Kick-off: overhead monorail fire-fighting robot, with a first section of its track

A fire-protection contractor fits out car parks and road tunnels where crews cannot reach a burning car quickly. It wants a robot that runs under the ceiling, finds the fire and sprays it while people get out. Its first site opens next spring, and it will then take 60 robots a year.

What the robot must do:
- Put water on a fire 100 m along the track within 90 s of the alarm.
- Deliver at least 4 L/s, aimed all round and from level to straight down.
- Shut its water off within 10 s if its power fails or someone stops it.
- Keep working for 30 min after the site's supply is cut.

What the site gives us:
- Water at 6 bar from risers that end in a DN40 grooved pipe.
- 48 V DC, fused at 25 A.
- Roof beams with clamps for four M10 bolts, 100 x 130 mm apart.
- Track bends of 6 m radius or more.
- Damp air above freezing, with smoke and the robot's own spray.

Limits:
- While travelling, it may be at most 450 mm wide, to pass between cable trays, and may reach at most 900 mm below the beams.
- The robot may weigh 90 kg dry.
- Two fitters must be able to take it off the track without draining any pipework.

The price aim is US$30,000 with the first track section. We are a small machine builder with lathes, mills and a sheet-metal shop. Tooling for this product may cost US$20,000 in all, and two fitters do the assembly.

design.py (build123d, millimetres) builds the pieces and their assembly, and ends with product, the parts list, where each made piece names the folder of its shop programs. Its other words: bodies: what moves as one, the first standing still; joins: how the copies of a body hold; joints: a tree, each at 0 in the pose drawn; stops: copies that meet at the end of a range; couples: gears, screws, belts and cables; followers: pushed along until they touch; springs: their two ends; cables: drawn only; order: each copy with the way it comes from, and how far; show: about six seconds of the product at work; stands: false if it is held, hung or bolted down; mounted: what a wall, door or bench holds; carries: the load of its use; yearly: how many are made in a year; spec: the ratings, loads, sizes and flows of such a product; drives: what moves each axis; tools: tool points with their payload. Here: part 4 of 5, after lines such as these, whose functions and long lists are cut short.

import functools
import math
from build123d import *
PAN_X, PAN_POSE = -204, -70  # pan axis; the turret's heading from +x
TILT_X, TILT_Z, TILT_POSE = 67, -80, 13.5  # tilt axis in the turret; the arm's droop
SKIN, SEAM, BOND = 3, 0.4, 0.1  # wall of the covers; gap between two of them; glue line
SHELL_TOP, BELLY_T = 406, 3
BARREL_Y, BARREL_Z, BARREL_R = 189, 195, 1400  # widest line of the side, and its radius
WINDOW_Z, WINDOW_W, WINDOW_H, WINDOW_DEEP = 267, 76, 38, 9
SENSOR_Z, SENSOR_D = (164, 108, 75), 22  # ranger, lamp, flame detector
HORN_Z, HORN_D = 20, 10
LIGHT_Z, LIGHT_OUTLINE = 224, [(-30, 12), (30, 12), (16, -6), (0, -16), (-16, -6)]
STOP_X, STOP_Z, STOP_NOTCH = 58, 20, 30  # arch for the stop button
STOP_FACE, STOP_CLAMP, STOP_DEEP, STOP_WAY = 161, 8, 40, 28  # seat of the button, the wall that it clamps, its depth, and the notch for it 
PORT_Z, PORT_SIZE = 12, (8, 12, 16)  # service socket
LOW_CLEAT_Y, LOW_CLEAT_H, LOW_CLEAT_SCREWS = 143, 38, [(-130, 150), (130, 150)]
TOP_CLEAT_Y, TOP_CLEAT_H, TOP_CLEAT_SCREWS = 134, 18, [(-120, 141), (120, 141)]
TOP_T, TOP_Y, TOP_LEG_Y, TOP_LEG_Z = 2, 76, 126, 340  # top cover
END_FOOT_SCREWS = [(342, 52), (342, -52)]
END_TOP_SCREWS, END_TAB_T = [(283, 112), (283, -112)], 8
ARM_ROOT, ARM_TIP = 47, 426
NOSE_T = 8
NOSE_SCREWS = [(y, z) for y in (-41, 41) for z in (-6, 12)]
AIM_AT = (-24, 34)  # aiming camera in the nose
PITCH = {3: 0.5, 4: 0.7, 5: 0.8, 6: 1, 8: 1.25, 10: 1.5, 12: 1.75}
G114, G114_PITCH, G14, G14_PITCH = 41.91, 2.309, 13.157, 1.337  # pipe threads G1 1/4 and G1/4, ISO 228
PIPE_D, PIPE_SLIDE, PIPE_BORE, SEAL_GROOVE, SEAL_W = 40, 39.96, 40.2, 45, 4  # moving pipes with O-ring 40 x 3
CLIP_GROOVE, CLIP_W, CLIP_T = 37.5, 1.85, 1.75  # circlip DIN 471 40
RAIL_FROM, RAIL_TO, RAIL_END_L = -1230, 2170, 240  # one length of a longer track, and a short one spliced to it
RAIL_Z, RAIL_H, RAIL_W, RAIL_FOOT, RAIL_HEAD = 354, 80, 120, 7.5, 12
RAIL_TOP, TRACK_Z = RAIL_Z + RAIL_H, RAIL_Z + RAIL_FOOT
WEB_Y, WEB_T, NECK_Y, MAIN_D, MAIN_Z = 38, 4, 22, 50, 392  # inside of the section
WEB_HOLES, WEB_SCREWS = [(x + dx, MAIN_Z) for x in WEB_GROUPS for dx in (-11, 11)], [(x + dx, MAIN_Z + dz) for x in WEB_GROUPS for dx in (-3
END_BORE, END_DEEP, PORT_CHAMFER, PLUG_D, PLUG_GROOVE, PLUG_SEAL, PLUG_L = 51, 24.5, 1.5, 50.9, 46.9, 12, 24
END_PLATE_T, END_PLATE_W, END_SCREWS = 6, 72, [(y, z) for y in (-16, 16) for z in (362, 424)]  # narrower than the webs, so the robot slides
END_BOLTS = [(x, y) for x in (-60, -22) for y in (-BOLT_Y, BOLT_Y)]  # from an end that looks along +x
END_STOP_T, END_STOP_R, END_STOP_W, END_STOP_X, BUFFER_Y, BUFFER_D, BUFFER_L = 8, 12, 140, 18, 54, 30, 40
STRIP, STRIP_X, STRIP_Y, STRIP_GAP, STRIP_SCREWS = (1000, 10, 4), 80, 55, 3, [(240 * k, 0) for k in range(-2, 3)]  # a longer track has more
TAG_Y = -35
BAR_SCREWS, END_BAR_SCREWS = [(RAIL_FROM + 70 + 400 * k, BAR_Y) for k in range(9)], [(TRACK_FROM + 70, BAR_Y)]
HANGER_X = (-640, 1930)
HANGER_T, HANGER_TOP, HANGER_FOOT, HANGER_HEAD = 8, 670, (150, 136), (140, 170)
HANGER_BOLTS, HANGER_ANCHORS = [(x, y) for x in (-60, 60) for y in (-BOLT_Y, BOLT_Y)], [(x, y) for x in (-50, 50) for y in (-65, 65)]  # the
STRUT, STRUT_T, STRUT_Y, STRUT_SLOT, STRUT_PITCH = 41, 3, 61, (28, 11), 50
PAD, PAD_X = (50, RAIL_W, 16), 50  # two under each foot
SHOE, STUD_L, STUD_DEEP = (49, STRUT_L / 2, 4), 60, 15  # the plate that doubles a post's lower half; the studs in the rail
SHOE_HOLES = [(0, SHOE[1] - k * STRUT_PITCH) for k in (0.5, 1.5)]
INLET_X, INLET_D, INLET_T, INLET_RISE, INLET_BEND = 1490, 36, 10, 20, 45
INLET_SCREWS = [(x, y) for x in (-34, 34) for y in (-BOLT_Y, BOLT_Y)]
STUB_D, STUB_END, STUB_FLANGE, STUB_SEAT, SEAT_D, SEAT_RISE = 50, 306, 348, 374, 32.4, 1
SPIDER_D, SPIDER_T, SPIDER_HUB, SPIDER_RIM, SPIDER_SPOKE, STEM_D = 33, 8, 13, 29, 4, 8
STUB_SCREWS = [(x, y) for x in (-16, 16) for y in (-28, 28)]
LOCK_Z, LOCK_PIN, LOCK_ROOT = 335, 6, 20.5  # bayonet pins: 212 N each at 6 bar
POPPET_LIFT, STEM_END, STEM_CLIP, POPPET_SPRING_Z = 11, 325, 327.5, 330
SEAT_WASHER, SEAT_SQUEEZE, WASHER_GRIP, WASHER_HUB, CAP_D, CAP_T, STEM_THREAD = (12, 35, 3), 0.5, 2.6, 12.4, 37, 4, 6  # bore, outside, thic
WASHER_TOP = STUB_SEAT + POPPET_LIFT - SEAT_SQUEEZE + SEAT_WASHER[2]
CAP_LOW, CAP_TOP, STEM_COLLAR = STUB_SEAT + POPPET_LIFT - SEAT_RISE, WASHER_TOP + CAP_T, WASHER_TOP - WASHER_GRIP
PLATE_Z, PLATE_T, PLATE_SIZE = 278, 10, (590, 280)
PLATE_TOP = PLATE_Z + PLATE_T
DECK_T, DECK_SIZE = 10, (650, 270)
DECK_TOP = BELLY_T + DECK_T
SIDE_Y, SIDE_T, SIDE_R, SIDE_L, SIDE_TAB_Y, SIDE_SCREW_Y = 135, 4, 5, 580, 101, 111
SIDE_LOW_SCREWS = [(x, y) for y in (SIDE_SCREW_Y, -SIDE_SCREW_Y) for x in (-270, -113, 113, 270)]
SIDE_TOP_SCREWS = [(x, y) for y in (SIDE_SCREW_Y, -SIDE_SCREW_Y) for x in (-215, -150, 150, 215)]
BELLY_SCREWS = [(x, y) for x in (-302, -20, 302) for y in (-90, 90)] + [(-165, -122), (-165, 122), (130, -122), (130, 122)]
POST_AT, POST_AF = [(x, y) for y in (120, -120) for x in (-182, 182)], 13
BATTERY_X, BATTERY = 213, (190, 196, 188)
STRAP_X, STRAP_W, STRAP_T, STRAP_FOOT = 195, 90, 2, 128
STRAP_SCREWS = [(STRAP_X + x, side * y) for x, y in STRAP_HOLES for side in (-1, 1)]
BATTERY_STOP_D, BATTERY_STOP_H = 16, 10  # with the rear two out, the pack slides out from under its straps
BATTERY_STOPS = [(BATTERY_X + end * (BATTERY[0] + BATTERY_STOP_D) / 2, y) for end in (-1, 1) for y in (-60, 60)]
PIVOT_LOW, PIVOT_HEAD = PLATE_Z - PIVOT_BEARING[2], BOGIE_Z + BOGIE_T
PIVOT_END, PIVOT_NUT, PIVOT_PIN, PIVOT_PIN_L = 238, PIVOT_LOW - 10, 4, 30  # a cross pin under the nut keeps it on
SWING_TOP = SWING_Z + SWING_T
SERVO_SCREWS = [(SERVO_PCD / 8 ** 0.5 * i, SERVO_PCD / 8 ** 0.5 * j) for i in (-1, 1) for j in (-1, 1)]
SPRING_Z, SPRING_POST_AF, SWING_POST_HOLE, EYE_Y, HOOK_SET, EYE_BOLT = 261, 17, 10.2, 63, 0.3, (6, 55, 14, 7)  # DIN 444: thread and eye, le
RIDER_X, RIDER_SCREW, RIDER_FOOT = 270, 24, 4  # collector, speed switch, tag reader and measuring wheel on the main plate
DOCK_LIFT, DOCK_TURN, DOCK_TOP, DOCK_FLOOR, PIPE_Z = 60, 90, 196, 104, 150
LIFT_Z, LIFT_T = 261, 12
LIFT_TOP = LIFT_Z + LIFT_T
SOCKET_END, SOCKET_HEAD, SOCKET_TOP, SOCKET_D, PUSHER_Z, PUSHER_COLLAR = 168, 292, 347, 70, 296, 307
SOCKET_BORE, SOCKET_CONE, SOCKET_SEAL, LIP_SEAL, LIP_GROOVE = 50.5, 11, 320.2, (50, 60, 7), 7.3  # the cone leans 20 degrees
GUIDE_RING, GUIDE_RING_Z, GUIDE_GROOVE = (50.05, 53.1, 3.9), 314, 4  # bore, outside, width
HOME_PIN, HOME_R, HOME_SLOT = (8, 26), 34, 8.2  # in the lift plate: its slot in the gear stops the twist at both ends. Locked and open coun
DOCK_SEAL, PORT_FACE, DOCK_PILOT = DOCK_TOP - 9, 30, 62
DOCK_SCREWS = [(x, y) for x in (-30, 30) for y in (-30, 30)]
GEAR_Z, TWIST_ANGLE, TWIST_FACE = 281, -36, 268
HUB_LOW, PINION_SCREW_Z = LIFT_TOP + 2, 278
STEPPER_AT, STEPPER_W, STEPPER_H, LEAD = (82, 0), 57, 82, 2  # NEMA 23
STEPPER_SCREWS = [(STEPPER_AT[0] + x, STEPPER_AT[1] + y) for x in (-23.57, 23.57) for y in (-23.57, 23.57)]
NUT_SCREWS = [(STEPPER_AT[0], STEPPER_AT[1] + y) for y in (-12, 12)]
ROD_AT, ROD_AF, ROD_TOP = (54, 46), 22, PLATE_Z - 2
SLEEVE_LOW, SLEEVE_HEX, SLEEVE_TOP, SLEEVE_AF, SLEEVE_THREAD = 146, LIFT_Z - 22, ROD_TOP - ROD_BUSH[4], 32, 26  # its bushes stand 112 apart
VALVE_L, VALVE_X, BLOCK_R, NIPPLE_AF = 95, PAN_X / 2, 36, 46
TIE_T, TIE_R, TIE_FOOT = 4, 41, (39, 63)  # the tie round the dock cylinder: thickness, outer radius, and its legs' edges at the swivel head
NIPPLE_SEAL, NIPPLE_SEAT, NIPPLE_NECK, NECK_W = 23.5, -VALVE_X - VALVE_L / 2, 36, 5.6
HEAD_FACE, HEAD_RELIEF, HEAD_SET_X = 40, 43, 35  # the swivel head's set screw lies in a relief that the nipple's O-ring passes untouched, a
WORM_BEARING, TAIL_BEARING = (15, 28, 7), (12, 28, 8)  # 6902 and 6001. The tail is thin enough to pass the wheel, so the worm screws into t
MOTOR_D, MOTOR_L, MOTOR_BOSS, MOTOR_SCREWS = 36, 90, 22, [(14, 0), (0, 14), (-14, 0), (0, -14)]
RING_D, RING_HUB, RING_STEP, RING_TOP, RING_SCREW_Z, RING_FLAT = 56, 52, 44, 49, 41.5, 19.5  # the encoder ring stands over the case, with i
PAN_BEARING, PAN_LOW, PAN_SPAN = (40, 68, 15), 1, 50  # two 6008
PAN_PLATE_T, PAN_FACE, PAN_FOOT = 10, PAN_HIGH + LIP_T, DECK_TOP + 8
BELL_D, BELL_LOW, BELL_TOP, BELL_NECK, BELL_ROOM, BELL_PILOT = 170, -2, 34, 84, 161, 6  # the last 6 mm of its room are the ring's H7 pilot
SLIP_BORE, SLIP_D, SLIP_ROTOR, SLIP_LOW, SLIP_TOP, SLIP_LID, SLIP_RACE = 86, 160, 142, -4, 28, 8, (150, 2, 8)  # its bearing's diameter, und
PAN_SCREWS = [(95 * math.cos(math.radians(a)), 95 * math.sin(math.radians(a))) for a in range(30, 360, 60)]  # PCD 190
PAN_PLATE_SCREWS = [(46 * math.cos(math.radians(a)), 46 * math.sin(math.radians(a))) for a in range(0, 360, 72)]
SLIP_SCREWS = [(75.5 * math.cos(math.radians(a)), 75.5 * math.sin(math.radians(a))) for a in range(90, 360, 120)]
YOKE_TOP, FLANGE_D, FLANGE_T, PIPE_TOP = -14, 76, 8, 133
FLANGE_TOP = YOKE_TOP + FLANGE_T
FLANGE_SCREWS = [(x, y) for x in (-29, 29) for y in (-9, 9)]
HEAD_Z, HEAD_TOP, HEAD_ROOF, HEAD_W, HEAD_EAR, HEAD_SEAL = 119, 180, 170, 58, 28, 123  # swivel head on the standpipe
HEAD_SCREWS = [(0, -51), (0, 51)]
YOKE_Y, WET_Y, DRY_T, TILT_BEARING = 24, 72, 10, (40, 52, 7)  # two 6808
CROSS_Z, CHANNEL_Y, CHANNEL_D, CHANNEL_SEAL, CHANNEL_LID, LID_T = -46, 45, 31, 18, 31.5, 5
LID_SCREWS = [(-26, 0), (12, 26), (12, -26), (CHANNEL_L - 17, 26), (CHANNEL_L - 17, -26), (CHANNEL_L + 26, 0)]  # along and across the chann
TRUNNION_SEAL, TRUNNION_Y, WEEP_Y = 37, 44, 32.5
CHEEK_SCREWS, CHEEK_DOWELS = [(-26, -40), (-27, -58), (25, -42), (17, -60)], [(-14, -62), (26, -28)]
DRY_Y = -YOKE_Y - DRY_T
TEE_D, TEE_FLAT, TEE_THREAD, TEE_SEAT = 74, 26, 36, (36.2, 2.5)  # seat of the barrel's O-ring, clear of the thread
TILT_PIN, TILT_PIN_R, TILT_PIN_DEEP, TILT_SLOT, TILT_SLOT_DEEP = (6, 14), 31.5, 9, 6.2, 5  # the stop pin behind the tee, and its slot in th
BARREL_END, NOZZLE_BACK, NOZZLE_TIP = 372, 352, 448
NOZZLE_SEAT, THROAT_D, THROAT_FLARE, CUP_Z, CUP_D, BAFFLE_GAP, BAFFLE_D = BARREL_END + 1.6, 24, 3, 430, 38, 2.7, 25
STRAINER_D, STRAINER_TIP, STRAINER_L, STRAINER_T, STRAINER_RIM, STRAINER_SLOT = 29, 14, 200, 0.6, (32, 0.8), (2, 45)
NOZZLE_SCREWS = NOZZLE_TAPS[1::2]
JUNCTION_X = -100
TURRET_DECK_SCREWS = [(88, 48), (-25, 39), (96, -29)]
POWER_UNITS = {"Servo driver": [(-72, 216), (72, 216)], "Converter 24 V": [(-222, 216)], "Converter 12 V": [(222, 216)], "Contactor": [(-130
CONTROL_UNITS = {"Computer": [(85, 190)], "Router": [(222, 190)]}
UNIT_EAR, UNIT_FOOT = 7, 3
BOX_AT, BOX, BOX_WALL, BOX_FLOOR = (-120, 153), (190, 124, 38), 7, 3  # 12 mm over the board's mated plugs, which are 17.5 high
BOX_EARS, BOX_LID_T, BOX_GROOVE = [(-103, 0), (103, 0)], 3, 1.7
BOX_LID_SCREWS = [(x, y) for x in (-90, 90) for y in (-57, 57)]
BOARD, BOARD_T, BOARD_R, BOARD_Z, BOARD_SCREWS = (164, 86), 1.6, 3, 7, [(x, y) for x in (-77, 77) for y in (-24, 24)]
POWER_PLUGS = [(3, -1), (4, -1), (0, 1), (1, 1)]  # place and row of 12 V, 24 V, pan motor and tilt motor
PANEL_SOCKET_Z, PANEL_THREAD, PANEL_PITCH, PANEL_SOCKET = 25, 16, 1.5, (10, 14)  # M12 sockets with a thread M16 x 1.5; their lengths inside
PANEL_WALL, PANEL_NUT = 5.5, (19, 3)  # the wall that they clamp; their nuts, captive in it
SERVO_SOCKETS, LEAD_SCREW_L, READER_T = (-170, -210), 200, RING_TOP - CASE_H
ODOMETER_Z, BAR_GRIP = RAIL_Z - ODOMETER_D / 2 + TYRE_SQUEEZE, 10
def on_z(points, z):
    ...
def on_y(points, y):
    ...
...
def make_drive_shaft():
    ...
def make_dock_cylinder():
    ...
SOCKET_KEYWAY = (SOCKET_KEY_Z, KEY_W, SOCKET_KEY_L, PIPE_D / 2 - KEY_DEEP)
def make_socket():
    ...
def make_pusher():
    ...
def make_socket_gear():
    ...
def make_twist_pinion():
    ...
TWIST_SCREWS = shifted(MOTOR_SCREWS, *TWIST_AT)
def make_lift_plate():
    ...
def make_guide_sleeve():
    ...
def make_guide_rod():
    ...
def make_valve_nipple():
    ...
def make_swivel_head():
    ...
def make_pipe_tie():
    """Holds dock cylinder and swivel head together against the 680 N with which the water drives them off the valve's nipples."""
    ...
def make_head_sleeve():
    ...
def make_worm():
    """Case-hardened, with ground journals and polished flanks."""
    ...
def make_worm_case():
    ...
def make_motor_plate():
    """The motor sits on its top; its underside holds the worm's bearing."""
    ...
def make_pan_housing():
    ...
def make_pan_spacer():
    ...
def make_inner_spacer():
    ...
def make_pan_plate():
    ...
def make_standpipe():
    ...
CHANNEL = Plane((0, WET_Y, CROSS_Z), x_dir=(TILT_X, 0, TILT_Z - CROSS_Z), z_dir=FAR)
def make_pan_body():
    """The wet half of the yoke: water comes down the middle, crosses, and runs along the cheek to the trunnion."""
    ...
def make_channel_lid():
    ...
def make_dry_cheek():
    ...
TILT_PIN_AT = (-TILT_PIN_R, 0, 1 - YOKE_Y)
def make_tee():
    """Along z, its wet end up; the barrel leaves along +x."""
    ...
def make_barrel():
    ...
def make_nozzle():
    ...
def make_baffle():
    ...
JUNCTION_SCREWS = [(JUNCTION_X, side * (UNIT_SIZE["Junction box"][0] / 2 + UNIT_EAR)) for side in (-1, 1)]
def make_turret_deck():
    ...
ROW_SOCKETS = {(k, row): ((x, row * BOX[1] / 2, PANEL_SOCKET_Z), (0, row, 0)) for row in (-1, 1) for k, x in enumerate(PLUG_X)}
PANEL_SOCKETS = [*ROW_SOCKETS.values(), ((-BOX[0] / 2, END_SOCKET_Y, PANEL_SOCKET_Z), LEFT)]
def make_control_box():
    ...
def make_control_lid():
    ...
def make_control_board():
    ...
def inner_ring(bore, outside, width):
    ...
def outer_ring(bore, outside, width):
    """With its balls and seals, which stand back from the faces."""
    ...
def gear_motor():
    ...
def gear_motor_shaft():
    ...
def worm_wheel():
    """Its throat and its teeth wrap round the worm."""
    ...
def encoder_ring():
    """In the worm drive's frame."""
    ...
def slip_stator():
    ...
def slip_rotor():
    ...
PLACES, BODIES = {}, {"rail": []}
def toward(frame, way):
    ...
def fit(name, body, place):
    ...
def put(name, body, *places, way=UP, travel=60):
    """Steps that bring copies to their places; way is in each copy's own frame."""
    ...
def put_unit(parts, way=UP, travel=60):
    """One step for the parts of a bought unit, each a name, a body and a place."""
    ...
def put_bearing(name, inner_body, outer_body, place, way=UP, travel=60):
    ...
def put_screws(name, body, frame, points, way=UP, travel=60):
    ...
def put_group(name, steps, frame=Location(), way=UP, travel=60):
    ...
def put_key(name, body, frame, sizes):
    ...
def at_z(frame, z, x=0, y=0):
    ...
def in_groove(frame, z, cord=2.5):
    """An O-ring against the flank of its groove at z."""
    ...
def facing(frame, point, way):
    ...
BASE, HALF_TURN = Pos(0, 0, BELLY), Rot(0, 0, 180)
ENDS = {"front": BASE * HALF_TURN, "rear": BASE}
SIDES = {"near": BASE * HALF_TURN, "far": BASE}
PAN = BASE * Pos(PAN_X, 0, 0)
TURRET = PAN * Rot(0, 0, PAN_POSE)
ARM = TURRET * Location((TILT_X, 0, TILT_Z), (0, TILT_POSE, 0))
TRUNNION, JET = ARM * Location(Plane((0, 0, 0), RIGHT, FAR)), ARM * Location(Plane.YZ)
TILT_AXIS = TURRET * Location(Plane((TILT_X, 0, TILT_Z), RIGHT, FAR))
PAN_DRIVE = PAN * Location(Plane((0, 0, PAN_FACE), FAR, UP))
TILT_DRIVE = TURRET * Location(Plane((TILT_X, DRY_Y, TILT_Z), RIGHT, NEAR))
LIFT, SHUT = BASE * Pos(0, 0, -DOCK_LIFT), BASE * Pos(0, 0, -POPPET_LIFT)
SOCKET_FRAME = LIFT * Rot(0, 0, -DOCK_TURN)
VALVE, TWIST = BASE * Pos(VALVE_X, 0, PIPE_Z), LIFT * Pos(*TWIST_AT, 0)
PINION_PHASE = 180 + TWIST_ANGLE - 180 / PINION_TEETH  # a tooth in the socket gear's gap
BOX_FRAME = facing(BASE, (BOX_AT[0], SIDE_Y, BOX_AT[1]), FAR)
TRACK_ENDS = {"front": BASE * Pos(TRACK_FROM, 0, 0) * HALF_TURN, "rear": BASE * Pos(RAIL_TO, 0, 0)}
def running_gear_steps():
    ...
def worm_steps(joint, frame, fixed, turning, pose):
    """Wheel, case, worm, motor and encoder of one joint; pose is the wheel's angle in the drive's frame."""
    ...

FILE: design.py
def turret_steps():
    lid = TURRET * Location(CHANNEL)
    barrel = put("Barrel", "arm", JET) + put("O-ring 33x1.5", "arm", at_z(JET, TEE_FLAT - 1.25), way=DOWN, travel=20)
    cheek = put("Dry cheek", "turret", TURRET) + put_bearing("Tilt bearing", "arm", "turret", at_z(TILT_AXIS, -YOKE_Y - TILT_BEARING[2]), travel=20)
    pipe = put("Standpipe", "turret", TURRET) + put("O-ring 33x2.5", "turret", in_groove(TURRET, YOKE_TOP - 8), way=DOWN, travel=15)
    return (put("Pan body", "turret", TURRET)
            + put("O-ring 40x3", "turret", in_groove(TILT_AXIS, TRUNNION_SEAL, 3), way=DOWN, travel=70)
            + put_bearing("Tilt bearing", "arm", "turret", at_z(TILT_AXIS, YOKE_Y), DOWN, 70)
            + put("Tee", "arm", TRUNNION, way=DOWN, travel=80) + put("Dowel 6x14", "arm", at_z(facing(TRUNNION, TILT_PIN_AT, DOWN), -TILT_PIN_DEEP), travel=50)
            + put_screws("Dowel 4x12", "turret", TURRET, on_y(CHEEK_DOWELS, 7 - YOKE_Y), NEAR, 70)
            + put_group("cheek", cheek, TURRET, NEAR, 70)
            + put_screws("Flat screw M5x20", "turret", TURRET, on_y(CHEEK_SCREWS, DRY_Y), NEAR, 70)
            + worm_steps("tilt", TILT_DRIVE, "turret", "arm", -TILT_POSE)
            + put("Channel seal", "turret", at_z(lid, -2.25), travel=20) + put("Channel lid", "turret", lid, travel=20)
            + put_screws("Cap screw M5x16", "turret", lid, on_z(LID_SCREWS, LID_T), travel=30)
            + put_group("barrel", barrel, JET, travel=40)
            + put_group("standpipe", pipe, travel=30)
            + put_screws("Flat screw M5x20", "turret", TURRET, on_z(FLANGE_SCREWS, FLANGE_TOP), travel=170)
            + put("Turret deck", "turret", TURRET, travel=160)
            + put_screws("Flat screw M5x20", "turret", TURRET, on_z(TURRET_DECK_SCREWS, FLANGE_TOP), travel=170)
            + put("Junction box", "turret", facing(TURRET, (JUNCTION_X, 0, YOKE_TOP), DOWN) * Rot(0, 0, 90))
            + put_screws("Button screw M4x10", "turret", TURRET, on_z(JUNCTION_SCREWS, YOKE_TOP - UNIT_FOOT), DOWN))


def waterway_steps():
    steps = put_unit([("Valve body", "carriage", VALVE), ("Valve ball", "valve ball", VALVE * Rot(0, 0, -90))])
    for axis, way in ((PAN, RIGHT), (BASE, LEFT)):
        nipple = facing(axis, (0, 0, PIPE_Z), way)
        steps += put("Valve nipple", "carriage", nipple, way=DOWN, travel=30) + put("O-ring 33x2.5", "carriage", in_groove(nipple, NIPPLE_SEAL), way=DOWN, travel=15)
    return (steps + put("Swivel head", "carriage", PAN, way=LEFT, travel=30) + put("O-ring 40x3", "carriage", in_groove(PAN, HEAD_SEAL, 3), way=DOWN, travel=130)
            + put("Set screw M5x10", "carriage", at_z(PAN, PIPE_Z + NIPPLE_NECK / 2 + 10, HEAD_SET_X), travel=20) + put("Pressure sensor", "carriage", at_z(PAN, HEAD_TOP), travel=30)
            + put("Dock cylinder", "carriage", BASE, way=RIGHT, travel=30) + put("O-ring 40x3", "carriage", in_groove(BASE, DOCK_SEAL, 3), travel=50))


def lift_steps():
    pinion, face = TWIST * Rot(0, 0, PINION_PHASE), at_z(TWIST, TWIST_FACE)
    socket = (put("Socket", "socket", SOCKET_FRAME) + put_key("Key 5x12", "socket", SOCKET_FRAME, SOCKET_KEYWAY) + put("Socket gear", "socket", SOCKET_FRAME, way=DOWN, travel=140)
              + put("Spider", "socket", at_z(LIFT, PUSHER_Z)) + put("Pusher", "socket", LIFT)
              + put("Guide ring", "socket", at_z(LIFT, GUIDE_RING_Z), travel=40) + put("Lip seal", "socket", facing(LIFT, (0, 0, SOCKET_SEAL + LIP_GROOVE), DOWN), way=DOWN, travel=30))
    sleeve = at_z(LIFT, 0, *ROD_AT)
    return (put("Lift plate", "lift", LIFT) + put("Lift bush", "lift", at_z(LIFT, LIFT_TOP), travel=20) + put("Dowel 8x26", "lift", at_z(LIFT, LIFT_Z, HOME_R), travel=30)
            + put("Guide sleeve", "lift", sleeve, way=DOWN, travel=20) + put("Rod bush", "lift", at_z(sleeve, SLEEVE_TOP), facing(sleeve, (0, 0, SLEEVE_LOW), DOWN), travel=20)
            + put_unit([("Twist motor", "lift", face), ("Twist motor shaft", "twist pinion", at_z(pinion, TWIST_FACE))], DOWN)
            + put_screws("Cap screw M3x10", "lift", LIFT, on_z(TWIST_SCREWS, LIFT_TOP), travel=30)
            + put("Twist pinion", "twist pinion", pinion, travel=30) + put_screws("Set screw M4x5", "twist pinion", pinion, [(-9, 0, PINION_SCREW_Z)], LEFT, 40)
            + put_group("socket", socket, travel=140) + put("Circlip 40", "socket", at_z(LIFT, LIFT_Z - 0.1 - CLIP_T), way=DOWN, travel=110))


def dock_steps():
    motor = at_z(BASE, DECK_TOP, *STEPPER_AT)
    return (put("Guide rod", "carriage", at_z(BASE, 0, *ROD_AT), travel=240)
            + put_unit([("Lift stepper", "carriage", motor), ("Lift screw", "lift screw", at_z(motor, STEPPER_H - 19.9)), ("Lift nut", "lift", at_z(LIFT, LIFT_Z, *STEPPER_AT))], travel=280)
            + put_screws("Cap screw M4x90", "carriage", BASE, on_z(STEPPER_SCREWS, DECK_TOP + STEPPER_H), travel=280)
            + put_group("lift", lift_steps(), travel=200)
            + put_screws("Cap screw M4x20", "lift", LIFT, on_z(NUT_SCREWS, LIFT_TOP), travel=100)
            + put("Large washer M8", "carriage", at_z(BASE, ROD_TOP, *ROD_AT), travel=80))


def control_box_steps():
    seats = [facing(BOX_FRAME, *hole) for hole in PANEL_SOCKETS]
    power = [ROW_SOCKETS[plug] for plug in POWER_PLUGS]
    return (put("Control box", "carriage", BOX_FRAME) + put("Socket nut", "carriage", *[at_z(seat, -PANEL_WALL - PANEL_NUT[1]) * Rot(0, 0, 90) for seat in seats], way=DOWN, travel=20)
            + put("Power socket", "carriage", *[facing(BOX_FRAME, *hole) for hole in power], travel=20)
            + put("Panel socket", "carriage", *[facing(BOX_FRAME, *hole) for hole in PANEL_SOCKETS if hole not in power], travel=20)
            + put("Control board", "carriage", at_z(BOX_FRAME, BOARD_Z), travel=40)
            + put_screws("Tapping screw 2.9x6.5", "carriage", BOX_FRAME, on_z(BOARD_SCREWS, BOARD_Z + BOARD_T), travel=40)
            + put("Box seal", "carriage", at_z(BOX_FRAME, BOX[2] - (BOX_GROOVE + 2.5) / 2), travel=20) + put("Control lid", "carriage", at_z(BOX_FRAME, BOX[2]), travel=20)
            + put_screws("Tapping screw 4.2x13", "carriage", BOX_FRAME, on_z(BOX_LID_SCREWS, BOX[2] + BOX_LID_T), travel=30))


def frame_side_steps(side, name, units):
    frame = SIDES[side]
    steps = put(name, "carriage", frame) + put_screws("Clinch nut M6", "carriage", frame, on_z(SIDE_TOP_SCREWS[:4], PLATE_Z - SIDE_T), DOWN, 40)
    for unit, points in units.items():
        steps += put(unit, "carriage", *[facing(frame, p, FAR) for p in on_y(points, SIDE_Y)])
    steps += put_screws("Button screw M4x8", "carriage", frame, on_y(unit_screws(units), SIDE_Y + UNIT_FOOT), FAR)
    if units is CONTROL_UNITS:
        steps += put_group("control box", control_box_steps(), frame, FAR)
        steps += put_screws("Button screw M4x8", "carriage", BOX_FRAME, on_z(BOX_EARS, UNIT_FOOT + 1))
    return put_group(f"{side} side", steps, frame, FAR)


def with_inserts(name, frame, points, way):
    return put(name, "carriage", frame) + put_screws("Insert M4x8", "carriage", frame, points, way, 20)


def end_cover_steps(end):
    frame = ENDS[end]
    window = frame * Location(WINDOW)
    camera = window * Location(CAMERA_SEAT)
    mount = (put("Camera mount", "carriage", window) + put("Window", "carriage", at_z(window, -WINDOW_DEEP), travel=30)
             + put("End camera", "carriage", camera, way=DOWN) + put_screws("Tapping screw 4.2x13", "carriage", camera, on_z(CAMERA_SCREWS, -UNIT_FOOT), DOWN))
    steps = (put("End cover", "carriage", frame) + put_group(f"{end} foot", with_inserts("End foot", frame, on_z(END_FOOT_SCREWS, BELLY_T), DOWN), frame, LEFT)
             + put("End tab", "carriage", *[at_z(frame, 0, 0, y) for _, y in END_TOP_SCREWS], way=LEFT) + put_group(f"{end} window", mount, frame, LEFT, 130))
    for name, z in zip(("Ranger", "Lamp", "Flame detector"), SENSOR_Z):
        seat = frame * Location(on_facet(0, z))
        steps += put(name, "carriage", seat) + put("Sensor nut", "carriage", at_z(seat, -SKIN - 4), way=DOWN)
    steps += put("Horn", "carriage", facing(frame * Location(on_facet(0, HORN_Z)), (0, 0, -SKIN), DOWN), travel=20)
    return (put_group(f"{end} cover", steps, frame, RIGHT)
            + put_screws("Cap screw M5x16", "carriage", frame, on_z(END_TOP_SCREWS, PLATE_TOP + END_TAB_T), travel=130)
            + put_screws("Button screw M4x10", "carriage", frame, on_z(END_FOOT_SCREWS, 0), DOWN, 30))


def side_panel_steps(side):
    frame = SIDES[side]
    lens, button = frame * Location(Plane((0, BARREL_Y, LIGHT_Z), RIGHT, NEAR)), facing(frame, (-STOP_X, STOP_FACE, STOP_Z), FAR)
    steps = (put("Side panel", "carriage", frame) + put("Light hood", "carriage", frame, way=FAR, travel=20)
             + put_group(f"{side} low cleat", with_inserts("Low cleat", frame, on_z(LOW_CLEAT_SCREWS, BELLY_T), DOWN), frame, NEAR)
             + put_group(f"{side} top cleat", with_inserts("Top cleat", frame, on_z(TOP_CLEAT_SCREWS, SHELL_TOP - TOP_T), UP), frame, NEAR)
             + put("Light lens", "carriage", lens) + put("Status lamp", "carriage", at_z(lens, 5))
             + put("Stop button", "carriage", button) + put("Button nut", "carriage", at_z(button, -STOP_CLAMP - 3), way=DOWN)
             + put("Service socket", "carriage", facing(frame, (0, LOW_CLEAT_Y, PORT_Z), FAR), way=DOWN))
    return (put_group(f"{side} panel", steps, frame, FAR, 80)
            + put_screws("Button screw M4x10", "carriage", frame, on_z(LOW_CLEAT_SCREWS, 0), DOWN, 30)
            + put("Top cover", "carriage", frame, travel=80)
            + put_screws("Button screw M5x10", "carriage", frame, on_z(POST_AT[:2], SHELL_TOP), travel=30)
            + put_screws("Button screw M4x10", "carriage", frame, on_z(TOP_CLEAT_SCREWS, SHELL_TOP), travel=30))


def monitor_cover_steps():
    nose = at_z(JET, ARM_TIP)
    plate = put("Nose plate", "arm", nose) + put_screws("Aiming camera", "arm", nose, [(*AIM_AT, 0)], DOWN, 20)
    nozzle = (put("Nozzle", "arm", JET) + put("Spider", "arm", at_z(JET, NOZZLE_SEAT), way=DOWN, travel=40) + put("Baffle", "arm", JET, travel=90)
              + put("Nut M8", "arm", facing(JET, (0, 0, NOZZLE_SEAT), DOWN), travel=30) + put("Nozzle gasket", "arm", at_z(JET, BARREL_END - 0.2), way=DOWN, travel=30))
    return (put("Turret cover", "turret", TURRET, way=DOWN, travel=220)
            + put("Button screw M4x10", "turret", *[facing(TURRET, *screw_at) for screw_at in TURRET_SCREWS], travel=30)
            + put("Arm cover", "arm", ARM, way=RIGHT, travel=340) + put("Strainer", "arm", at_z(JET, BARREL_END), travel=STRAINER_L + 60)
            + put_group("nozzle", nozzle, JET, travel=90) + put_group("nose", plate, JET, travel=50)
            + put_screws("Tapping screw 4.2x19", "arm", nose, on_z(NOSE_SCREWS, NOSE_T), travel=40)
            + put_screws("Button screw M4x16", "arm", nose, on_z(NOZZLE_SCREWS, NOSE_T), travel=40))

def outlet_steps():
    spring = at_z(SHUT, POPPET_SPRING_Z)
    poppet = (put("Poppet", "poppet", SHUT) + put("Seat washer", "poppet", at_z(SHUT, WASHER_TOP - SEAT_WASHER[2]), travel=20) + put("Poppet cap", "poppet", SHUT, travel=20)
              + put("Nut M6", "poppet", at_z(SHUT, CAP_TOP), travel=20))
    return (put("Outlet stub", "rail", BASE) + put("Spider", "rail", at_z(BASE, RAIL_Z - SPIDER_T), way=DOWN)
            + put_screws("Lock pin", "rail", BASE, [(0, LOCK_ROOT, LOCK_Z)], FAR, 30) + put_screws("Lock pin", "rail", BASE, [(0, -LOCK_ROOT, LOCK_Z)], NEAR, 30)
            + put_group("poppet", poppet, travel=70) + put("Poppet spring", "rail", spring, way=DOWN) + put("Washer M8", "poppet", at_z(spring, -1.6), way=DOWN)
            + put("E-clip 7", "poppet", at_z(spring, -2.5), way=DOWN, travel=40) + put("O-ring 33x2.5", "rail", in_groove(BASE, 358), travel=40))


def splice_steps():
    joint, nipple = at_z(BASE, RAIL_TOP, RAIL_FROM), facing(BASE, (RAIL_FROM, 0, MAIN_Z), LEFT)
    seals = put("O-ring 46x2.5", "rail", in_groove(nipple, PLUG_SEAL), in_groove(facing(nipple, (0, 0, 0), DOWN), PLUG_SEAL), travel=20)
    return (put_group("rail nipple", put("Rail nipple", "rail", nipple) + seals, way=LEFT, travel=30) + put("Short rail", "rail", BASE, way=LEFT, travel=30)
            + put("Splice plate", "rail", joint, travel=20) + put_screws("Hex bolt M8x20", "rail", joint, on_z(end_bolts(0, 0), HANGER_T), travel=30))


def plug_steps(end):
    frame = TRACK_ENDS[end]
    plug = facing(frame, (0, 0, MAIN_Z), LEFT)
    steps = (put("End plate", "rail", frame * Location(Plane.YZ)) + put("Rail plug", "rail", plug, travel=20) + put("O-ring 46x2.5", "rail", in_groove(plug, PLUG_SEAL), travel=30)
             + put_screws("Cap screw M6x20", "rail", frame, [(END_PLATE_T, 0, MAIN_Z)], RIGHT, 30))
    return put_group(f"{end} plug", steps, frame, RIGHT) + put_screws("Cap screw M6x20", "rail", frame, on_x(END_SCREWS, END_PLATE_T), RIGHT, 30)


def hanger_steps(k):
    seat = at_z(BASE, RAIL_TOP, HANGER_X[k])
    foot, head, turns = at_z(seat, PAD[2]), at_z(BASE, HANGER_TOP - HANGER_T, HANGER_X[k]), (Rot(0, 0, 0), HALF_TURN)
    backs = [at_z(foot * turn, HANGER_T, 0, -STRUT_Y) for turn in turns]
    shoes = [back * Location(Plane.XZ) for back in backs]
    hanger = put("Hanger foot", "rail", foot) + put("Hanger post", "rail", *backs, travel=20) + put("Hanger shoe", "rail", *shoes, travel=20) + put("Hanger head", "rail", head, travel=20)
    for shoe in shoes:
        hanger += put_screws("Hex bolt M10x20", "rail", shoe, on_z(SHOE_HOLES[:1], SHOE[2]), travel=30)
        hanger += [{"put": [fit("Nut M10", "rail", facing(shoe, (*SHOE_HOLES[0], -STRUT_T), DOWN))], "path": [toward(shoe, (0, 0, 8 - STRUT_Y)), toward(shoe, (100, 0, 0))]}]
    hanger += put_screws("Hex bolt M10x45", "rail", head, on_z(HANGER_ANCHORS, 0), DOWN) + put_screws("Nut M10", "rail", head, on_z(HANGER_ANCHORS, HANGER_T))
    return (put_screws("Stud M8x60", "rail", seat, on_z(HANGER_BOLTS, STUD_L - STUD_DEEP), travel=20) + put("Hanger pad", "rail", *[seat * turn * Pos(PAD_X, 0, 0) for turn in turns])
            + put_group(f"hanger {k + 1}", hanger, travel=40) + put_screws("Nut M8", "rail", foot, on_z(HANGER_BOLTS, HANGER_T), travel=40))


def track_steps():
    steps = put("Rail", "rail", BASE) + splice_steps() + hanger_steps(0) + hanger_steps(1)
    for side in (-1, 1):
        steps += put_screws("Flat screw M5x10", "rail", BASE, on_y(WEB_SCREWS, side * WEB_Y), (0, side, 0), 40)
    inlet = at_z(BASE, RAIL_TOP, INLET_X) * HALF_TURN
    bar = [("Conductor shroud", "rail", BASE), ("Conductors", "rail", BASE)]
    strip = facing(BASE, (STRIP_X, STRIP_Y, RAIL_Z), DOWN)
    return (steps + put("O-ring 40x3", "rail", at_z(inlet, 1.15), travel=30) + put("Inlet elbow", "rail", inlet, travel=30)
            + put_screws("Hex bolt M8x20", "rail", inlet, on_z(INLET_SCREWS, INLET_T), travel=30)
            + put_group("outlet", outlet_steps(), way=DOWN) + put_screws("Flat screw M5x16", "rail", BASE, on_z(STUB_SCREWS, STUB_FLANGE), DOWN)
            + put_unit(bar, DOWN) + put_screws("Bar screw", "rail", BASE, on_z(BAR_SCREWS + END_BAR_SCREWS, RAIL_Z - BAR_GRIP), DOWN)
            + put("Position tag", "rail", facing(BASE, (RIDER_X, TAG_Y, RAIL_Z), DOWN))
            + put("Speed strip", "rail", strip) + put_screws("Flat screw M3x10", "rail", strip, on_z(STRIP_SCREWS, STRIP[2]))
            + plug_steps("front") + plug_steps("rear"))


def end_stop_steps(end):
    frame = TRACK_ENDS[end]
    steps = put("End stop", "rail", frame)
    for place in [facing(frame, p, LEFT) for p in on_x(BUFFER_AT, END_STOP_X)]:
        steps += put_unit([("Buffer stud", "rail", place), ("Buffer", "rail", place)], travel=30)
    return put_group(f"{end} stop", steps, frame, RIGHT, 110) + put_screws("Hex bolt M8x20", "rail", frame, on_z(END_BOLTS, RAIL_TOP + END_STOP_T), travel=30)


# Every metal thread takes medium thread locker; gears, plain bushes and O-rings are greased. Set screws are tightened once their shaft is in.
# Cleats, feet and tabs are bonded with methacrylate on primed faces, while they are screwed to a spare frame, which is the jig.
ORDER = (put("Deck", "carriage", BASE) + put("Belly panel", "carriage", BASE, way=DOWN) + put_screws("Button screw M4x10", "carriage", BASE, on_z(BELLY_SCREWS, 0), DOWN, 30)
         + put("Pan housing", "carriage", PAN) + put_screws("Cap screw M6x16", "carriage", PAN, on_z(PAN_SCREWS, PAN_FOOT), travel=80)
         + put_unit([("Slip ring stator", "carriage", PAN), ("Slip ring rotor", "turret", TURRET)], DOWN) + put_screws("Cap screw M4x12", "carriage", PAN, on_z(SLIP_SCREWS, BELL_TOP), travel=50)
         + put_bearing("Pan bearing", "turret", "carriage", at_z(PAN, PAN_LOW), travel=80) + put("Pan spacer", "carriage", PAN) + put("Inner spacer", "turret", PAN)
         + put_bearing("Pan bearing", "turret", "carriage", at_z(PAN, PAN_LOW + PAN_SPAN))
         + put("Pan plate", "carriage", PAN) + put_screws("Flat screw M5x20", "carriage", PAN, on_z(PAN_PLATE_SCREWS, PAN_FACE))
         + put_group("turret", turret_steps(), way=DOWN, travel=160)
         + worm_steps("pan", PAN_DRIVE, "carriage", "turret", PAN_POSE - 90)
         + put("Head sleeve", "carriage", *[at_z(PAN, 0, x, y) for x, y in HEAD_SCREWS], travel=80)
         + put_group("waterway", waterway_steps(), travel=140)
         + put_screws("Cap screw M6x16", "carriage", BASE, on_z(DOCK_SCREWS, DECK_TOP + 10), travel=240)
         + put("Pipe tie", "carriage", BASE, travel=90)  # drawn up against the cylinder before its screws are tightened
         + put_screws("Cap screw M8x90", "carriage", PAN, on_z(HEAD_SCREWS, HEAD_Z + HEAD_EAR + TIE_T), travel=180)
         + dock_steps()
         + put("Battery", "carriage", at_z(BASE, DECK_TOP, BATTERY_X), travel=350) + put("Battery strap", "carriage", *[at_z(BASE, 0, STRAP_X) * turn for turn in (Rot(0, 0, 0), HALF_TURN)], travel=350)
         + put_screws("Cap screw M5x10", "carriage", BASE, on_z(STRAP_SCREWS, DECK_TOP + STRAP_T), travel=350)
         + put("Battery stop", "carriage", *[at_z(BASE, DECK_TOP, x, y) for x, y in BATTERY_STOPS], travel=350)
         + put_screws("Cap screw M6x16", "carriage", BASE, on_z(BATTERY_STOPS, DECK_TOP + BATTERY_STOP_H), travel=350)
         + frame_side_steps("near", "Power side", POWER_UNITS) + frame_side_steps("far", "Control side", CONTROL_UNITS)
         + put_screws("Cap screw M6x12", "carriage", BASE, on_z(SIDE_LOW_SCREWS, DECK_TOP + SIDE_T), travel=350)
         + put_group("running gear", running_gear_steps(), travel=300)
         + put_screws("Cap screw M6x20", "carriage", BASE, on_z(SIDE_TOP_SCREWS, PLATE_TOP), travel=150)
         + put_screws("Cap screw M6x25", "carriage", BASE, on_z([ROD_AT], PLATE_TOP), travel=150)
         + end_cover_steps("front") + end_cover_steps("rear") + side_panel_steps("near") + side_panel_steps("far") + monitor_cover_steps()
         + put_group("track", track_steps(), way=RIGHT, travel=1950)
         + end_stop_steps("front") + end_stop_steps("rear"))


def placed(name, piece):
    return [place * piece for place in PLACES[name]]


# ======== Materials, finishes and what is bought

def thread(male, d, start, stop, pitch=None):
    return {"male": male, "d": d, "pitch": pitch or PITCH[d], "from": list(start), "to": list(stop)}


def taps(d, points, z, depth):
    return [thread(False, d, (x, y, z), (x, y, z - depth)) for x, y in points]


def along(male, d, start, stop, pitch=None):
    return [thread(male, d, (0, 0, start), (0, 0, stop), pitch)]


GREY, BLACK, RAIL_GREY = "#918a8d paint", "#1b1b1d paint", "#727882 paint"
ALU, ALU_SHEET, STEEL, STAINLESS = "aluminium 6061-T6", "aluminium 5052-H32", "mild steel S235", "stainless steel 304"
A2 = {"material": STAINLESS, "finish": "stainless steel"}  # all screws, nuts and pins, as the robot works in spray
MADE = {
    (GREY, "PC-ABS V0"): ["Side panel", "End cover"],
    (GREY, "PA12"): ["Turret cover", "Arm cover", "Light hood"],
    (GREY, ALU_SHEET): ["Belly panel", "Top cover"],
    ("black plastic", "PA12"): ["Low cleat", "Top cleat", "End foot", "End tab", "Camera mount", "Control box"],
    ("#35c3d0 plastic", "acrylic"): ["Light lens"],
    (RAIL_GREY, "aluminium 6063-T6"): ["Rail", "Short rail"],
    (BLACK, ALU): ["Nose plate", "Nozzle", "Pan body", "Dry cheek", "Turret deck", "Channel lid", "Barrel", "Pan housing"],  # painted over the anodising
    ("aluminium", ALU): ["Main plate", "Deck", "Rail plug", "Rail nipple", "Cover post", "Guide block", "Pivot cup", "Drive housing", "Dock cylinder", "Lift plate", "Swivel head", "Head sleeve",
                         "Worm case", "Motor plate", "Pan spacer", "Pan plate", "Battery stop", "Hanger pad"],
    ("aluminium", ALU_SHEET): ["Power side", "Control side", "Battery strap", "Control lid"],
    ("zinc steel", STEEL): ["End plate", "End stop", "Splice plate", "Speed strip", "Hanger foot", "Hanger head", "Hanger post", "Hanger shoe", "Bogie frame", "Swing plate", "Swing boss"],
    ("zinc steel", "steel C45"): ["Wheel axle", "Bogie pivot", "Pivot spacer", "Keeper", "Swing pin", "Spring post", "Drive shaft", "Twist pinion"],
    ("steel", "case-hardening steel 16MnCr5"): ["Worm"],
    ("stainless steel", STAINLESS): ["Outlet stub", "Poppet", "Poppet cap", "Poppet spring", "Socket", "Pusher", "Guide rod", "Guide sleeve", "Valve nipple", "Pipe tie", "Standpipe", "Inner spacer", "Tee", "Baffle"],
    ("bronze", "phosphor bronze"): ["Socket gear", "Spider"],
    ("zinc steel", "spring steel"): ["Pinch spring"],
    ("green plastic", "FR4"): ["Control board"],
}
THREADS = {
    "Main plate": taps(6, POST_AT, PLATE_TOP, PLATE_T), "Cover post": along(True, 6, PLATE_TOP - 2, PLATE_TOP - 9),
    "Lift plate": [thread(False, SLEEVE_THREAD, (*ROD_AT, LIFT_TOP), (*ROD_AT, LIFT_Z), 1.5)], "Guide sleeve": along(True, SLEEVE_THREAD, LIFT_Z + 3, SLEEVE_TOP, 1.5),
    "Spring post": along(True, 10, SWING_TOP - 1, SWING_TOP + 11), "Swing pin": along(True, 20, PLATE_Z - 12, PLATE_Z, 1.5),
    "Deck": taps(6, [ROD_AT], DECK_TOP, DECK_T), "Guide rod": along(True, 6, DECK_TOP - 2, BELLY_T + 0.5),
    "Poppet": along(True, STEM_THREAD, CAP_TOP - 0.5, CAP_TOP + 7),
    "Wheel axle": along(True, 12, 72, 85), "Bogie pivot": along(True, 20, PIVOT_END, PIVOT_LOW, 1.5), "Baffle": along(True, STEM_D, NOZZLE_SEAT - 9, NOZZLE_SEAT + 0.5),
    "Valve nipple": along(True, G114, NIPPLE_SEAT + 4, NIPPLE_SEAT + 17, G114_PITCH),
    "Tee": [thread(False, TEE_THREAD, (TEE_FLAT - TEE_SEAT[1], 0, 0), (TEE_FLAT - 15, 0, 0), 1.5)],
    "Barrel": along(True, TEE_THREAD, 15, TEE_FLAT - 2.5, 1.5) + along(True, G114, BARREL_END - 22, BARREL_END, G114_PITCH),
    "Nozzle": along(False, G114, NOZZLE_BACK, BARREL_END - 4, G114_PITCH),
}
STANDARD = {"Cap screw": "ISO4762", "Button screw": "ISO7380", "Flat screw": "ISO10642", "Set screw": "ISO4026", "Tapping screw": "TAPPING", "Hex bolt": "ISO4017", "Dowel": "ISO2338",
            "Nut": "ISO4032", "Thin nut": "ISO4035", "Stud": "ROD", "Washer": "ISO7089", "Clinch nut": "CLINCH", "E-clip": "DIN6799", "O-ring": "ORING"}


def bought(name, material, finish, grams, **more):
    return {"bought": name, "material": material, "finish": finish, "grams": grams, **more}


def bearing(name, size, grams=None):
    weights = {"inner": 0.3, "outer": 0.7}
    return {f"{name} {part} ring": bought(f"stainless {size}", "stainless steel 420", "stainless steel", round(share * grams)) if grams else {"bought": size} for part, share in weights.items()}


SERVO = "servo gear motor 48 V 400 W 3000 rpm with brake, encoder and planetary gearbox 8:1, IP65"
GEAR_MOTOR = "sealed planetary gear motor 24 V 50 W with Hall encoder, 36 x 90, keyed shaft, 200 rpm, 1.5 N m"
TWIST_MOTOR = "sealed planetary gear motor 24 V 30 W with Hall encoder, 36 x 90, keyed shaft, 50 rpm, 3 N m"
STEPPER = "lead screw stepper motor NEMA 23, 57 x 82, 24 V 2 A, 1.8 N m, with multi-turn absolute encoder on RS-485, Tr10 x 2, IP65"
BALL_VALVE = "fail-safe valve actuator with gear motor 24 V 12 W, capacitor return to shut on loss of power, end switches and hand override, on a ball valve G1 1/4, DN 32, 25 bar"
TYRE = "polyurethane rubber"
LOAD_WHEEL = "polyurethane load wheel 60 x 16 on sealed bearing 6202"
ROLLER = "polyurethane stud roller 26 x 12, M8"
DRIVE_WHEEL = "polyurethane drive wheel 100 x 26, bore 20 with keyway"
MEASURE = "measuring wheel encoder 12 V, 50 mm wheel on a sprung hub"
BAR = "shrouded conductor bar, 2 poles, 48 V 25 A"
BUMPER = "rubber buffer 30 x 40 with stud M8 x 10"
ENCODER = "absolute magnetic ring encoder 5 V, 12 bit, bore 40"
SLIP_RING = "housed through-bore slip ring on its own ball bearings, 86 x 160 x 32, 2 ways of 10 A and 8 of 2 A, with a power and a signal M12 socket on each side, IP65"
BOUGHT = {
    **bearing("Pivot bearing", "double-row ball bearing 3204-2RS, 20 x 47 x 20.6", 160), **bearing("Pan bearing", "ball bearing 6008-2RS, 40 x 68 x 15", 190),
    **bearing("Tilt bearing", "ball bearing 6808-2RS, 40 x 52 x 7", 33), **bearing("Drive bearing", "BEARING 6004"),
    **bearing("Worm bearing", "ball bearing 6902-2RS, 15 x 28 x 7", 16), **bearing("Tail bearing", "ball bearing 6001-2RS, 12 x 28 x 8", 22),
    "Thin nut M20": {"bought": "ISO4035 M20x1.5", **A2},
    "Large washer M8": bought("large washer ISO7093 M8, 24 x 2", "stainless steel 304", "stainless steel", 6),
    "Circlip 15": bought("shaft circlip DIN 471 15 x 1, groove 14.3 x 1.1", "spring steel", "blackened steel", 0.7, flexible=True),
    "Circlip 40": bought("shaft circlip DIN 471 40 x 1.75, groove 37.5 x 1.85", "spring steel", "blackened steel", 6, flexible=True),
    "Circlip 42": bought("bore circlip DIN 472 42 x 1.75, groove 44.5 x 1.85", "spring steel", "blackened steel", 5.4, flexible=True),
    "Key 5x12": bought("parallel key DIN6885 A 5 x 5 x 12", "steel C45", "steel", 2),
    "Key 5x16": bought("parallel key DIN6885 A 5 x 5 x 16", "steel C45", "steel", 3),
    "Key 6x20": bought("parallel key DIN6885 A 6 x 6 x 20", "steel C45", "steel", 5),
    "Lock pin": bought("grooved pin ISO 8740 6 x 12, A2", STAINLESS, "stainless steel", 2.6),
    "Swing bush": bought("flanged plain bush 20 x 23 x 16.5, PTFE on bronze", "bronze", "bronze", 17),
    "Lift bush": bought("flanged plain bush 40 x 44 x 14, PTFE on bronze", "bronze", "bronze", 44),
    "Rod bush": bought("flanged plain bush 16 x 18 x 17, PTFE on bronze", "bronze", "bronze", 9),
    "Pivot pin": bought("grooved pin ISO 8740 4 x 30, A2", STAINLESS, "stainless steel", 3),
    "Eye bolt": bought("eye bolt DIN 444 LB M6 x 55, A2", STAINLESS, "stainless steel", 17, threads=along(True, 6, -9, -EYE_BOLT[1])),
    "Bar screw": bought("insulating cap screw M3 x 16, glass-filled polyamide", "PA6-GF30", "black plastic", 0.3, threads=along(True, 3, 0, -16)),
    "Insert M4x8": {"bought": "INSERT M4x8"},
    "Lip seal": bought("U-cup lip seal 50 x 60 x 7, EPDM", "rubber EPDM", "black rubber", 6),
    "Guide ring": bought("slit guide ring for a 50 rod, 3.9 x 1.55, bronze-filled PTFE", "PTFE", "#6b4a2e plastic", 3, flexible=True),
    "Seat washer": bought("valve seat washer 12 x 35 x 3, EPDM 80 Shore A", "rubber EPDM", "black rubber", 3),
    "Shaft seal": bought("rotary shaft seal 40 x 52 x 7, type AS, NBR, stainless spring", "rubber NBR", "black rubber", 12),
    "Strainer": bought("conical slotted strainer 29 x 200, slots 2 mm, 4300 mm2 open", STAINLESS, "stainless steel", 38),
    "Worm wheel": bought("throated worm wheel, module 1.5, 40 teeth, for a one-start worm of 18, CuSn12, bore 40 with keyway", "phosphor bronze", "bronze", 270),  # 225 MPa on its flanks at 15 N m, of the 425 that they bear
    "Channel seal": bought("O-ring 84 x 2.5, EPDM", "rubber EPDM", "black rubber", 2),
    "Box seal": bought("foam cord ring 177 x 2.5, closed-cell EPDM", "foam EPDM", "black rubber", 1.5),
    "Nozzle gasket": bought("flat gasket G1 1/4, 30 x 42 x 2, EPDM", "rubber EPDM", "black rubber", 2),
    **{name: bought(f"keyed M12 panel socket, {rating}, IP67, thread M16 x 1.5, with leads and a plug for the board", "nickel brass", "nickel", 20, threads=along(True, PANEL_THREAD, 0, -PANEL_SOCKET[0], PANEL_PITCH))
       for name, rating in (("Panel socket", "up to 8 ways of 2 A"), ("Power socket", "power-coded, 4 ways of 12 A"))},  # one shape for all pin counts and codings
    "Socket nut": bought("panel nut M16 x 1.5", "nickel brass", "nickel", 3, threads=along(False, PANEL_THREAD, 0, PANEL_NUT[1], PANEL_PITCH)),
    "Plate grommet": bought("split rubber grommet for a 25 mm hole in a 10 mm wall, cable to 7 mm", "rubber EPDM", "black rubber", 8),
    "Slip ring stator": bought(SLIP_RING, "aluminium", BLACK, 600, threads=taps(4, SLIP_SCREWS, SLIP_TOP, 9)), "Slip ring rotor": bought(SLIP_RING, "PBT-GF30", "black plastic", 400),
    "Junction box": bought("sealed distributor box, one M12 plug of 8 ways to two keyed sockets, IP67", "PBT-GF30", "black plastic", 50),
    "Load wheel tyre": bought(LOAD_WHEEL, TYRE, "black rubber", 19), "Load wheel": bought(LOAD_WHEEL, "steel", "steel", 130), "Load wheel inner ring": bought(LOAD_WHEEL, "bearing steel 100Cr6", "steel", 14),
    "Guide roller": bought(ROLLER, TYRE, "black rubber", 8), "Guide roller stud": bought(ROLLER, "steel", "zinc steel", 15, threads=along(True, 8, 0, -14)),
    "Drive wheel hub": bought(DRIVE_WHEEL, "aluminium", "aluminium", 280), "Drive wheel tyre": bought(DRIVE_WHEEL, TYRE, "black rubber", 90),
    "Servo reducer": bought(SERVO, "steel and aluminium", "aluminium", 1000, threads=taps(5, SERVO_SCREWS, 0, 11)),
    "Servo motor": bought(SERVO, "steel and aluminium", BLACK, 1750), "Servo shaft": bought(SERVO, "steel C45", "steel", 70),
    "Gear motor": bought(GEAR_MOTOR, "steel and zinc", "zinc steel", 367, threads=taps(3, MOTOR_SCREWS, 0, 7)), "Gear motor shaft": bought(GEAR_MOTOR, "steel C45", "steel", 11),
    "Twist motor": bought(TWIST_MOTOR, "steel and zinc", "zinc steel", 390, threads=taps(3, MOTOR_SCREWS, 0, 7)), "Twist motor shaft": bought(TWIST_MOTOR, "steel C45", "steel", 11),
    "Lift stepper": bought(STEPPER, "steel and aluminium", BLACK, 1150),
    "Lift screw": bought(STEPPER, STAINLESS, "stainless steel", 105, threads=along(True, 10, 25, LEAD_SCREW_L, LEAD)),
    "Lift nut": bought(STEPPER, "bronze", "bronze", 65, threads=along(False, 10, 0, -20, LEAD) + taps(4, shifted(NUT_SCREWS, -STEPPER_AT[0]), 0, 9)),
    "Valve body": bought(BALL_VALVE, STAINLESS, "stainless steel", 1200, threads=[thread(False, G114, (s * VALVE_L / 2, 0, 0), (s * (VALVE_L / 2 - 18), 0, 0), G114_PITCH) for s in (-1, 1)]),
    "Valve ball": bought(BALL_VALVE, STAINLESS, "stainless steel", 200),
    "Pressure sensor": bought("pressure sensor G1/4, 0 to 16 bar, 12 V", STAINLESS, "stainless steel", 80, threads=along(True, G14, 0, -9, G14_PITCH)),
    "Encoder ring": bought(f"magnet ring on a hub for {ENCODER}", "stainless steel 430", "blackened steel", 83, threads=[thread(False, 4, (RING_HUB / 2, 0, RING_SCREW_Z), (PIPE_D / 2, 0, RING_SCREW_Z))]),
    "Encoder reader": bought(f"read head for {ENCODER}", "PBT-GF30", "black plastic", 15),
    "Battery": bought("battery pack LiFePO4 48 V 20 Ah, 40 A, with switch, fuse, charger, protection board and thermistor, IP65", "aluminium", "#2c4a7c paint", 10000),
    "Servo driver": bought("servo driver 48 V 10 A, 30 A peak, CAN, with brake output and safe speed input, IP65", "aluminium", BLACK, 330),
    "Converter 24 V": bought("DC converter 48 V to 24 V 10 A, IP67", "aluminium", "aluminium", 320), "Converter 12 V": bought("DC converter 48 V to 12 V 10 A, IP67", "aluminium", "aluminium", 320),
    "Contactor": bought("sealed contactor 48 V 60 A, coil 12 V", "PA6-GF30", "black plastic", 130), "Main fuse": bought("sealed two-way holder with fuses 58 V 25 A and 5 A", "PA6-GF30", "black plastic", 50),
    "Safety relay": bought("two-channel safety relay 12 V with radio stop receiver, IP65", "PC", "yellow plastic", 160),
    "Computer": bought("fanless vision computer 12 V 15 W, IP65", "aluminium", BLACK, 420), "Router": bought("wireless router 12 V 5 W with inner antennas, IP65", "PC", "grey plastic", 150),
    "Collector": bought("current collector, 2 poles, 48 V 25 A, with sprung shoes on arms that float 8 mm sideways", "PA6-GF30", "#c96f1e plastic", 110),
    "Tag reader": bought("RFID tag reader 12 V, range 40 mm, IP67", "PBT-GF30", "black plastic", 70), "Position tag": bought("RFID tag for metal, 30 x 10 x 3", "PPS-GF40", "black plastic", 2),
    "Speed switch": bought("two-channel inductive safety switch M18 on a foot, 12 V, on at steel only, range 8 mm, PL e, IP67", "PBT-GF30", "black plastic", 90),
    "Odometer": bought(MEASURE, "aluminium", "aluminium", 110), "Measuring wheel": bought(MEASURE, TYRE, "black rubber", 22),
    "Conductor shroud": bought(BAR, "PVC", "#1f8a62 plastic", 950), "Conductors": bought(BAR, "copper", "copper", 435),
    "Inlet elbow": bought("flanged elbow DN40 with grooved coupling, 16 bar", "ductile iron, epoxy coated", "#b8302c paint", 1800),
    "Buffer stud": bought(BUMPER, "zinc steel", "zinc steel", 15, threads=along(True, 8, 0, -10)), "Buffer": bought(BUMPER, "rubber NR", "black rubber", 30),
    "Window": bought("zinc sulphide window 75.6 x 37.6 x 3, for visible and thermal light", "glass", "#15171b plastic", 34),
    "End camera": bought("thermal and visible camera 12 V 4 W, IP66", "aluminium", BLACK, 110),
    "Ranger": bought("ultrasonic ranger M22, 12 V, IP67", "PBT-GF30", "black plastic", 30, threads=along(True, SENSOR_D, 0, -20, 1)),
    "Lamp": bought("LED lamp M22, 12 V 3 W, IP67", "aluminium", BLACK, 28, threads=along(True, SENSOR_D, 0, -20, 1)),
    "Flame detector": bought("infrared flame detector M22, 12 V, IP67", "aluminium", BLACK, 28, threads=along(True, SENSOR_D, 0, -20, 1)),
    "Sensor nut": bought("panel nut M22 x 1", "nickel brass", "nickel", 8, threads=along(False, SENSOR_D, 0, 4, 1)),
    "Horn": bought("piezo sounder 12 V, 17 x 10", "PBT-GF30", "black plastic", 4),
    "Status lamp": bought("LED module 12 V 1 W, blue-green, IP67", "PC", "white plastic", 5),
    "Stop button": bought("stop button 19 mm, latching, 2 NC contacts, 5 A, with a plug at its back, IP65", "aluminium", BLACK, 30, threads=along(True, 19, 0, -22, 1)),
    "Button nut": bought("panel nut M19 x 1", "nickel brass", "nickel", 4, threads=along(False, 19, 0, 3, 1)),
    "Service socket": bought("sealed USB-C socket with lead", "PA6-GF30", "black plastic", 4),
    "Aiming camera": bought("thermal bullet camera 160 x 120, 12 V 1 W, nose M8 x 1, IP67", STAINLESS, "stainless steel", 20, threads=along(True, 8, 0, -NOSE_T, 1)),
}
PIECES = {name: {"folder": name.lower().replace(" ", "_"), "material": material, "finish": finish, **({"threads": THREADS[name]} if name in THREADS else {})}
          for (finish, material), names in MADE.items() for name in names} | BOUGHT
PIECES |= {name: {"bought": f"{STANDARD[kind]} {size}", **({} if kind == "O-ring" else A2)} for name in PLACES if name not in PIECES for kind, size in [name.rsplit(" ", 1)]}


if __name__ == "__main__":
    assembly = Compound(children=[
        *placed("Deck", make_deck()),  # Deck
        *placed("Belly panel", make_belly_panel()),  # Belly panel
        *placed("Pan housing", make_pan_housing()),  # Pan housing
        *placed("Pan spacer", make_pan_spacer()),  # Pan spacer
        *placed("Inner spacer", make_inner_spacer()),  # Inner spacer
        *placed("Pan plate", make_pan_plate()),  # Pan plate
        *placed("Barrel", make_barrel()),  # Barrel
        *placed("Dry cheek", make_dry_cheek()),  # Dry cheek
        *placed("Standpipe", make_standpipe()),  # Standpipe
        *placed("Pan body", make_pan_body()),  # Pan body
        *placed("Tee", make_tee()),  # Tee
        *placed("Motor plate", make_motor_plate()),  # Motor plate
        *placed("Worm case", make_worm_case()),  # Worm case
        *placed("Worm", make_worm()),  # Worm
        *placed("Channel lid", make_channel_lid()),  # Channel lid
        *placed("Turret deck", make_turret_deck()),  # Turret deck
        *placed("Head sleeve", make_head_sleeve()),  # Head sleeve
        *placed("Valve nipple", make_valve_nipple()),  # Valve nipple
        *placed("Swivel head", make_swivel_head()),  # Swivel head
        *placed("Dock cylinder", make_dock_cylinder()),  # Dock cylinder
        *placed("Pipe tie", make_pipe_tie()),  # Pipe tie
        *placed("Guide rod", make_guide_rod()),  # Guide rod
        *placed("Guide sleeve", make_guide_sleeve()),  # Guide sleeve
        *placed("Socket", make_socket()),  # Socket
        *placed("Socket gear", make_socket_gear()),  # Socket gear
        *placed("Spider", make_spider()),  # Spider
        *placed("Pusher", make_pusher()),  # Pusher
        *placed("Lift plate", make_lift_plate()),  # Lift plate
        *placed("Twist pinion", make_twist_pinion()),  # Twist pinion
        *placed("Battery strap", make_battery_strap()),  # Battery strap
        *placed("Battery stop", make_battery_stop()),  # Battery stop
        *placed("Power side", make_power_side()),  # Power side
        *placed("Control side", make_control_side()),  # Control side
        *placed("Control box", make_control_box()),  # Control box
        *placed("Control board", make_control_board()),  # Control board
        *placed("Control lid", make_control_lid()),  # Control lid
        *placed("Main plate", make_main_plate()),  # Main plate
        *placed("Bogie frame", make_bogie_frame()),  # Bogie frame
        *placed("Bogie pivot", make_bogie_pivot()),  # Bogie pivot
        *placed("Pivot spacer", make_pivot_spacer()),  # Pivot spacer
        *placed("Keeper", make_keeper()),  # Keeper
        *placed("Wheel axle", make_wheel_axle()),  # Wheel axle
        *placed("Guide block", make_guide_block()),  # Guide block
        *placed("Pivot cup", make_pivot_cup()),  # Pivot cup
        *placed("Swing plate", make_swing_plate()),  # Swing plate
        *placed("Swing boss", make_swing_boss()),  # Swing boss
        *placed("Spring post", make_spring_post()),  # Spring post
        *placed("Drive housing", make_drive_housing()),  # Drive housing
        *placed("Swing pin", make_swing_pin()),  # Swing pin
        *placed("Drive shaft", make_drive_shaft()),  # Drive shaft
        *placed("Pinch spring", make_pinch_spring()),  # Pinch spring
        *placed("Cover post", make_cover_post()),  # Cover post
        *placed("Camera mount", make_camera_mount()),  # Camera mount
        *placed("End cover", make_end_cover()),  # End cover
        *placed("End foot", make_end_foot()),  # End foot
        *placed("End tab", make_end_tab()),  # End tab
        *placed("Side panel", make_side_panel()),  # Side panel
        *placed("Low cleat", make_low_cleat()),  # Low cleat
        *placed("Top cleat", make_top_cleat()),  # Top cleat
        *placed("Light lens", make_light_lens()),  # Light lens
        *placed("Light hood", make_light_hood()),  # Light hood
        *placed("Top cover", make_top_cover()),  # Top cover
        *placed("Nose plate", make_nose_plate()),  # Nose plate
        *placed("Nozzle", make_nozzle()),  # Nozzle
        *placed("Baffle", make_baffle()),  # Baffle
        *placed("Turret cover", make_turret_cover()),  # Turret cover
        *placed("Arm cover", make_arm_cover()),  # Arm cover
        *placed("Rail", make_rail()),  # Rail
        *placed("Short rail", make_short_rail()),  # Short rail
        *placed("Rail nipple", make_rail_nipple()),  # Rail nipple
        *placed("Splice plate", make_splice_plate()),  # Splice plate
        *placed("End stop", make_end_stop()),  # End stop
        *placed("Speed strip", make_speed_strip()),  # Speed strip
        *placed("Hanger pad", make_hanger_pad()),  # Hanger pad
        *placed("Hanger foot", make_hanger_foot()),  # Hanger foot
        *placed("Hanger post", make_hanger_post()),  # Hanger post
        *placed("Hanger shoe", make_hanger_shoe()),  # Hanger shoe
        *placed("Hanger head", make_hanger_head()),  # Hanger head
        *placed("Poppet", make_poppet()),  # Poppet
        *placed("Poppet cap", make_poppet_cap()),  # Poppet cap
        *placed("Outlet stub", make_outlet_stub()),  # Outlet stub
        *placed("Poppet spring", make_poppet_spring()),  # Poppet spring
        *placed("End plate", make_end_plate()),  # End plate
        *placed("Rail plug", make_rail_plug()),  # Rail plug
        *placed("Pan bearing inner ring", inner_ring(*PAN_BEARING)),  # Pan bearing inner ring
        *placed("Pan bearing outer ring", outer_ring(*PAN_BEARING)),  # Pan bearing outer ring
        *placed("Tilt bearing inner ring", inner_ring(*TILT_BEARING)),  # Tilt bearing inner ring
        *placed("Tilt bearing outer ring", outer_ring(*TILT_BEARING)),  # Tilt bearing outer ring
        *placed("Gear motor", gear_motor()),  # Gear motor
        *placed("Gear motor shaft", gear_motor_shaft()),  # Gear motor shaft
        *placed("Worm bearing inner ring", inner_ring(*WORM_BEARING)),  # Worm bearing inner ring
        *placed("Worm bearing outer ring", outer_ring(*WORM_BEARING)),  # Worm bearing outer ring
        *placed("Tail bearing inner ring", inner_ring(*TAIL_BEARING)),  # Tail bearing inner ring
        *placed("Tail bearing outer ring", outer_ring(*TAIL_BEARING)),  # Tail bearing outer ring
        *placed("Worm wheel", worm_wheel()),  # Worm wheel

        *placed("Encoder ring", encoder_ring()),  # Encoder ring
        *placed("Slip ring stator", slip_stator()),  # Slip ring stator
        *placed("Slip ring rotor", slip_rotor()),  # Slip ring rotor
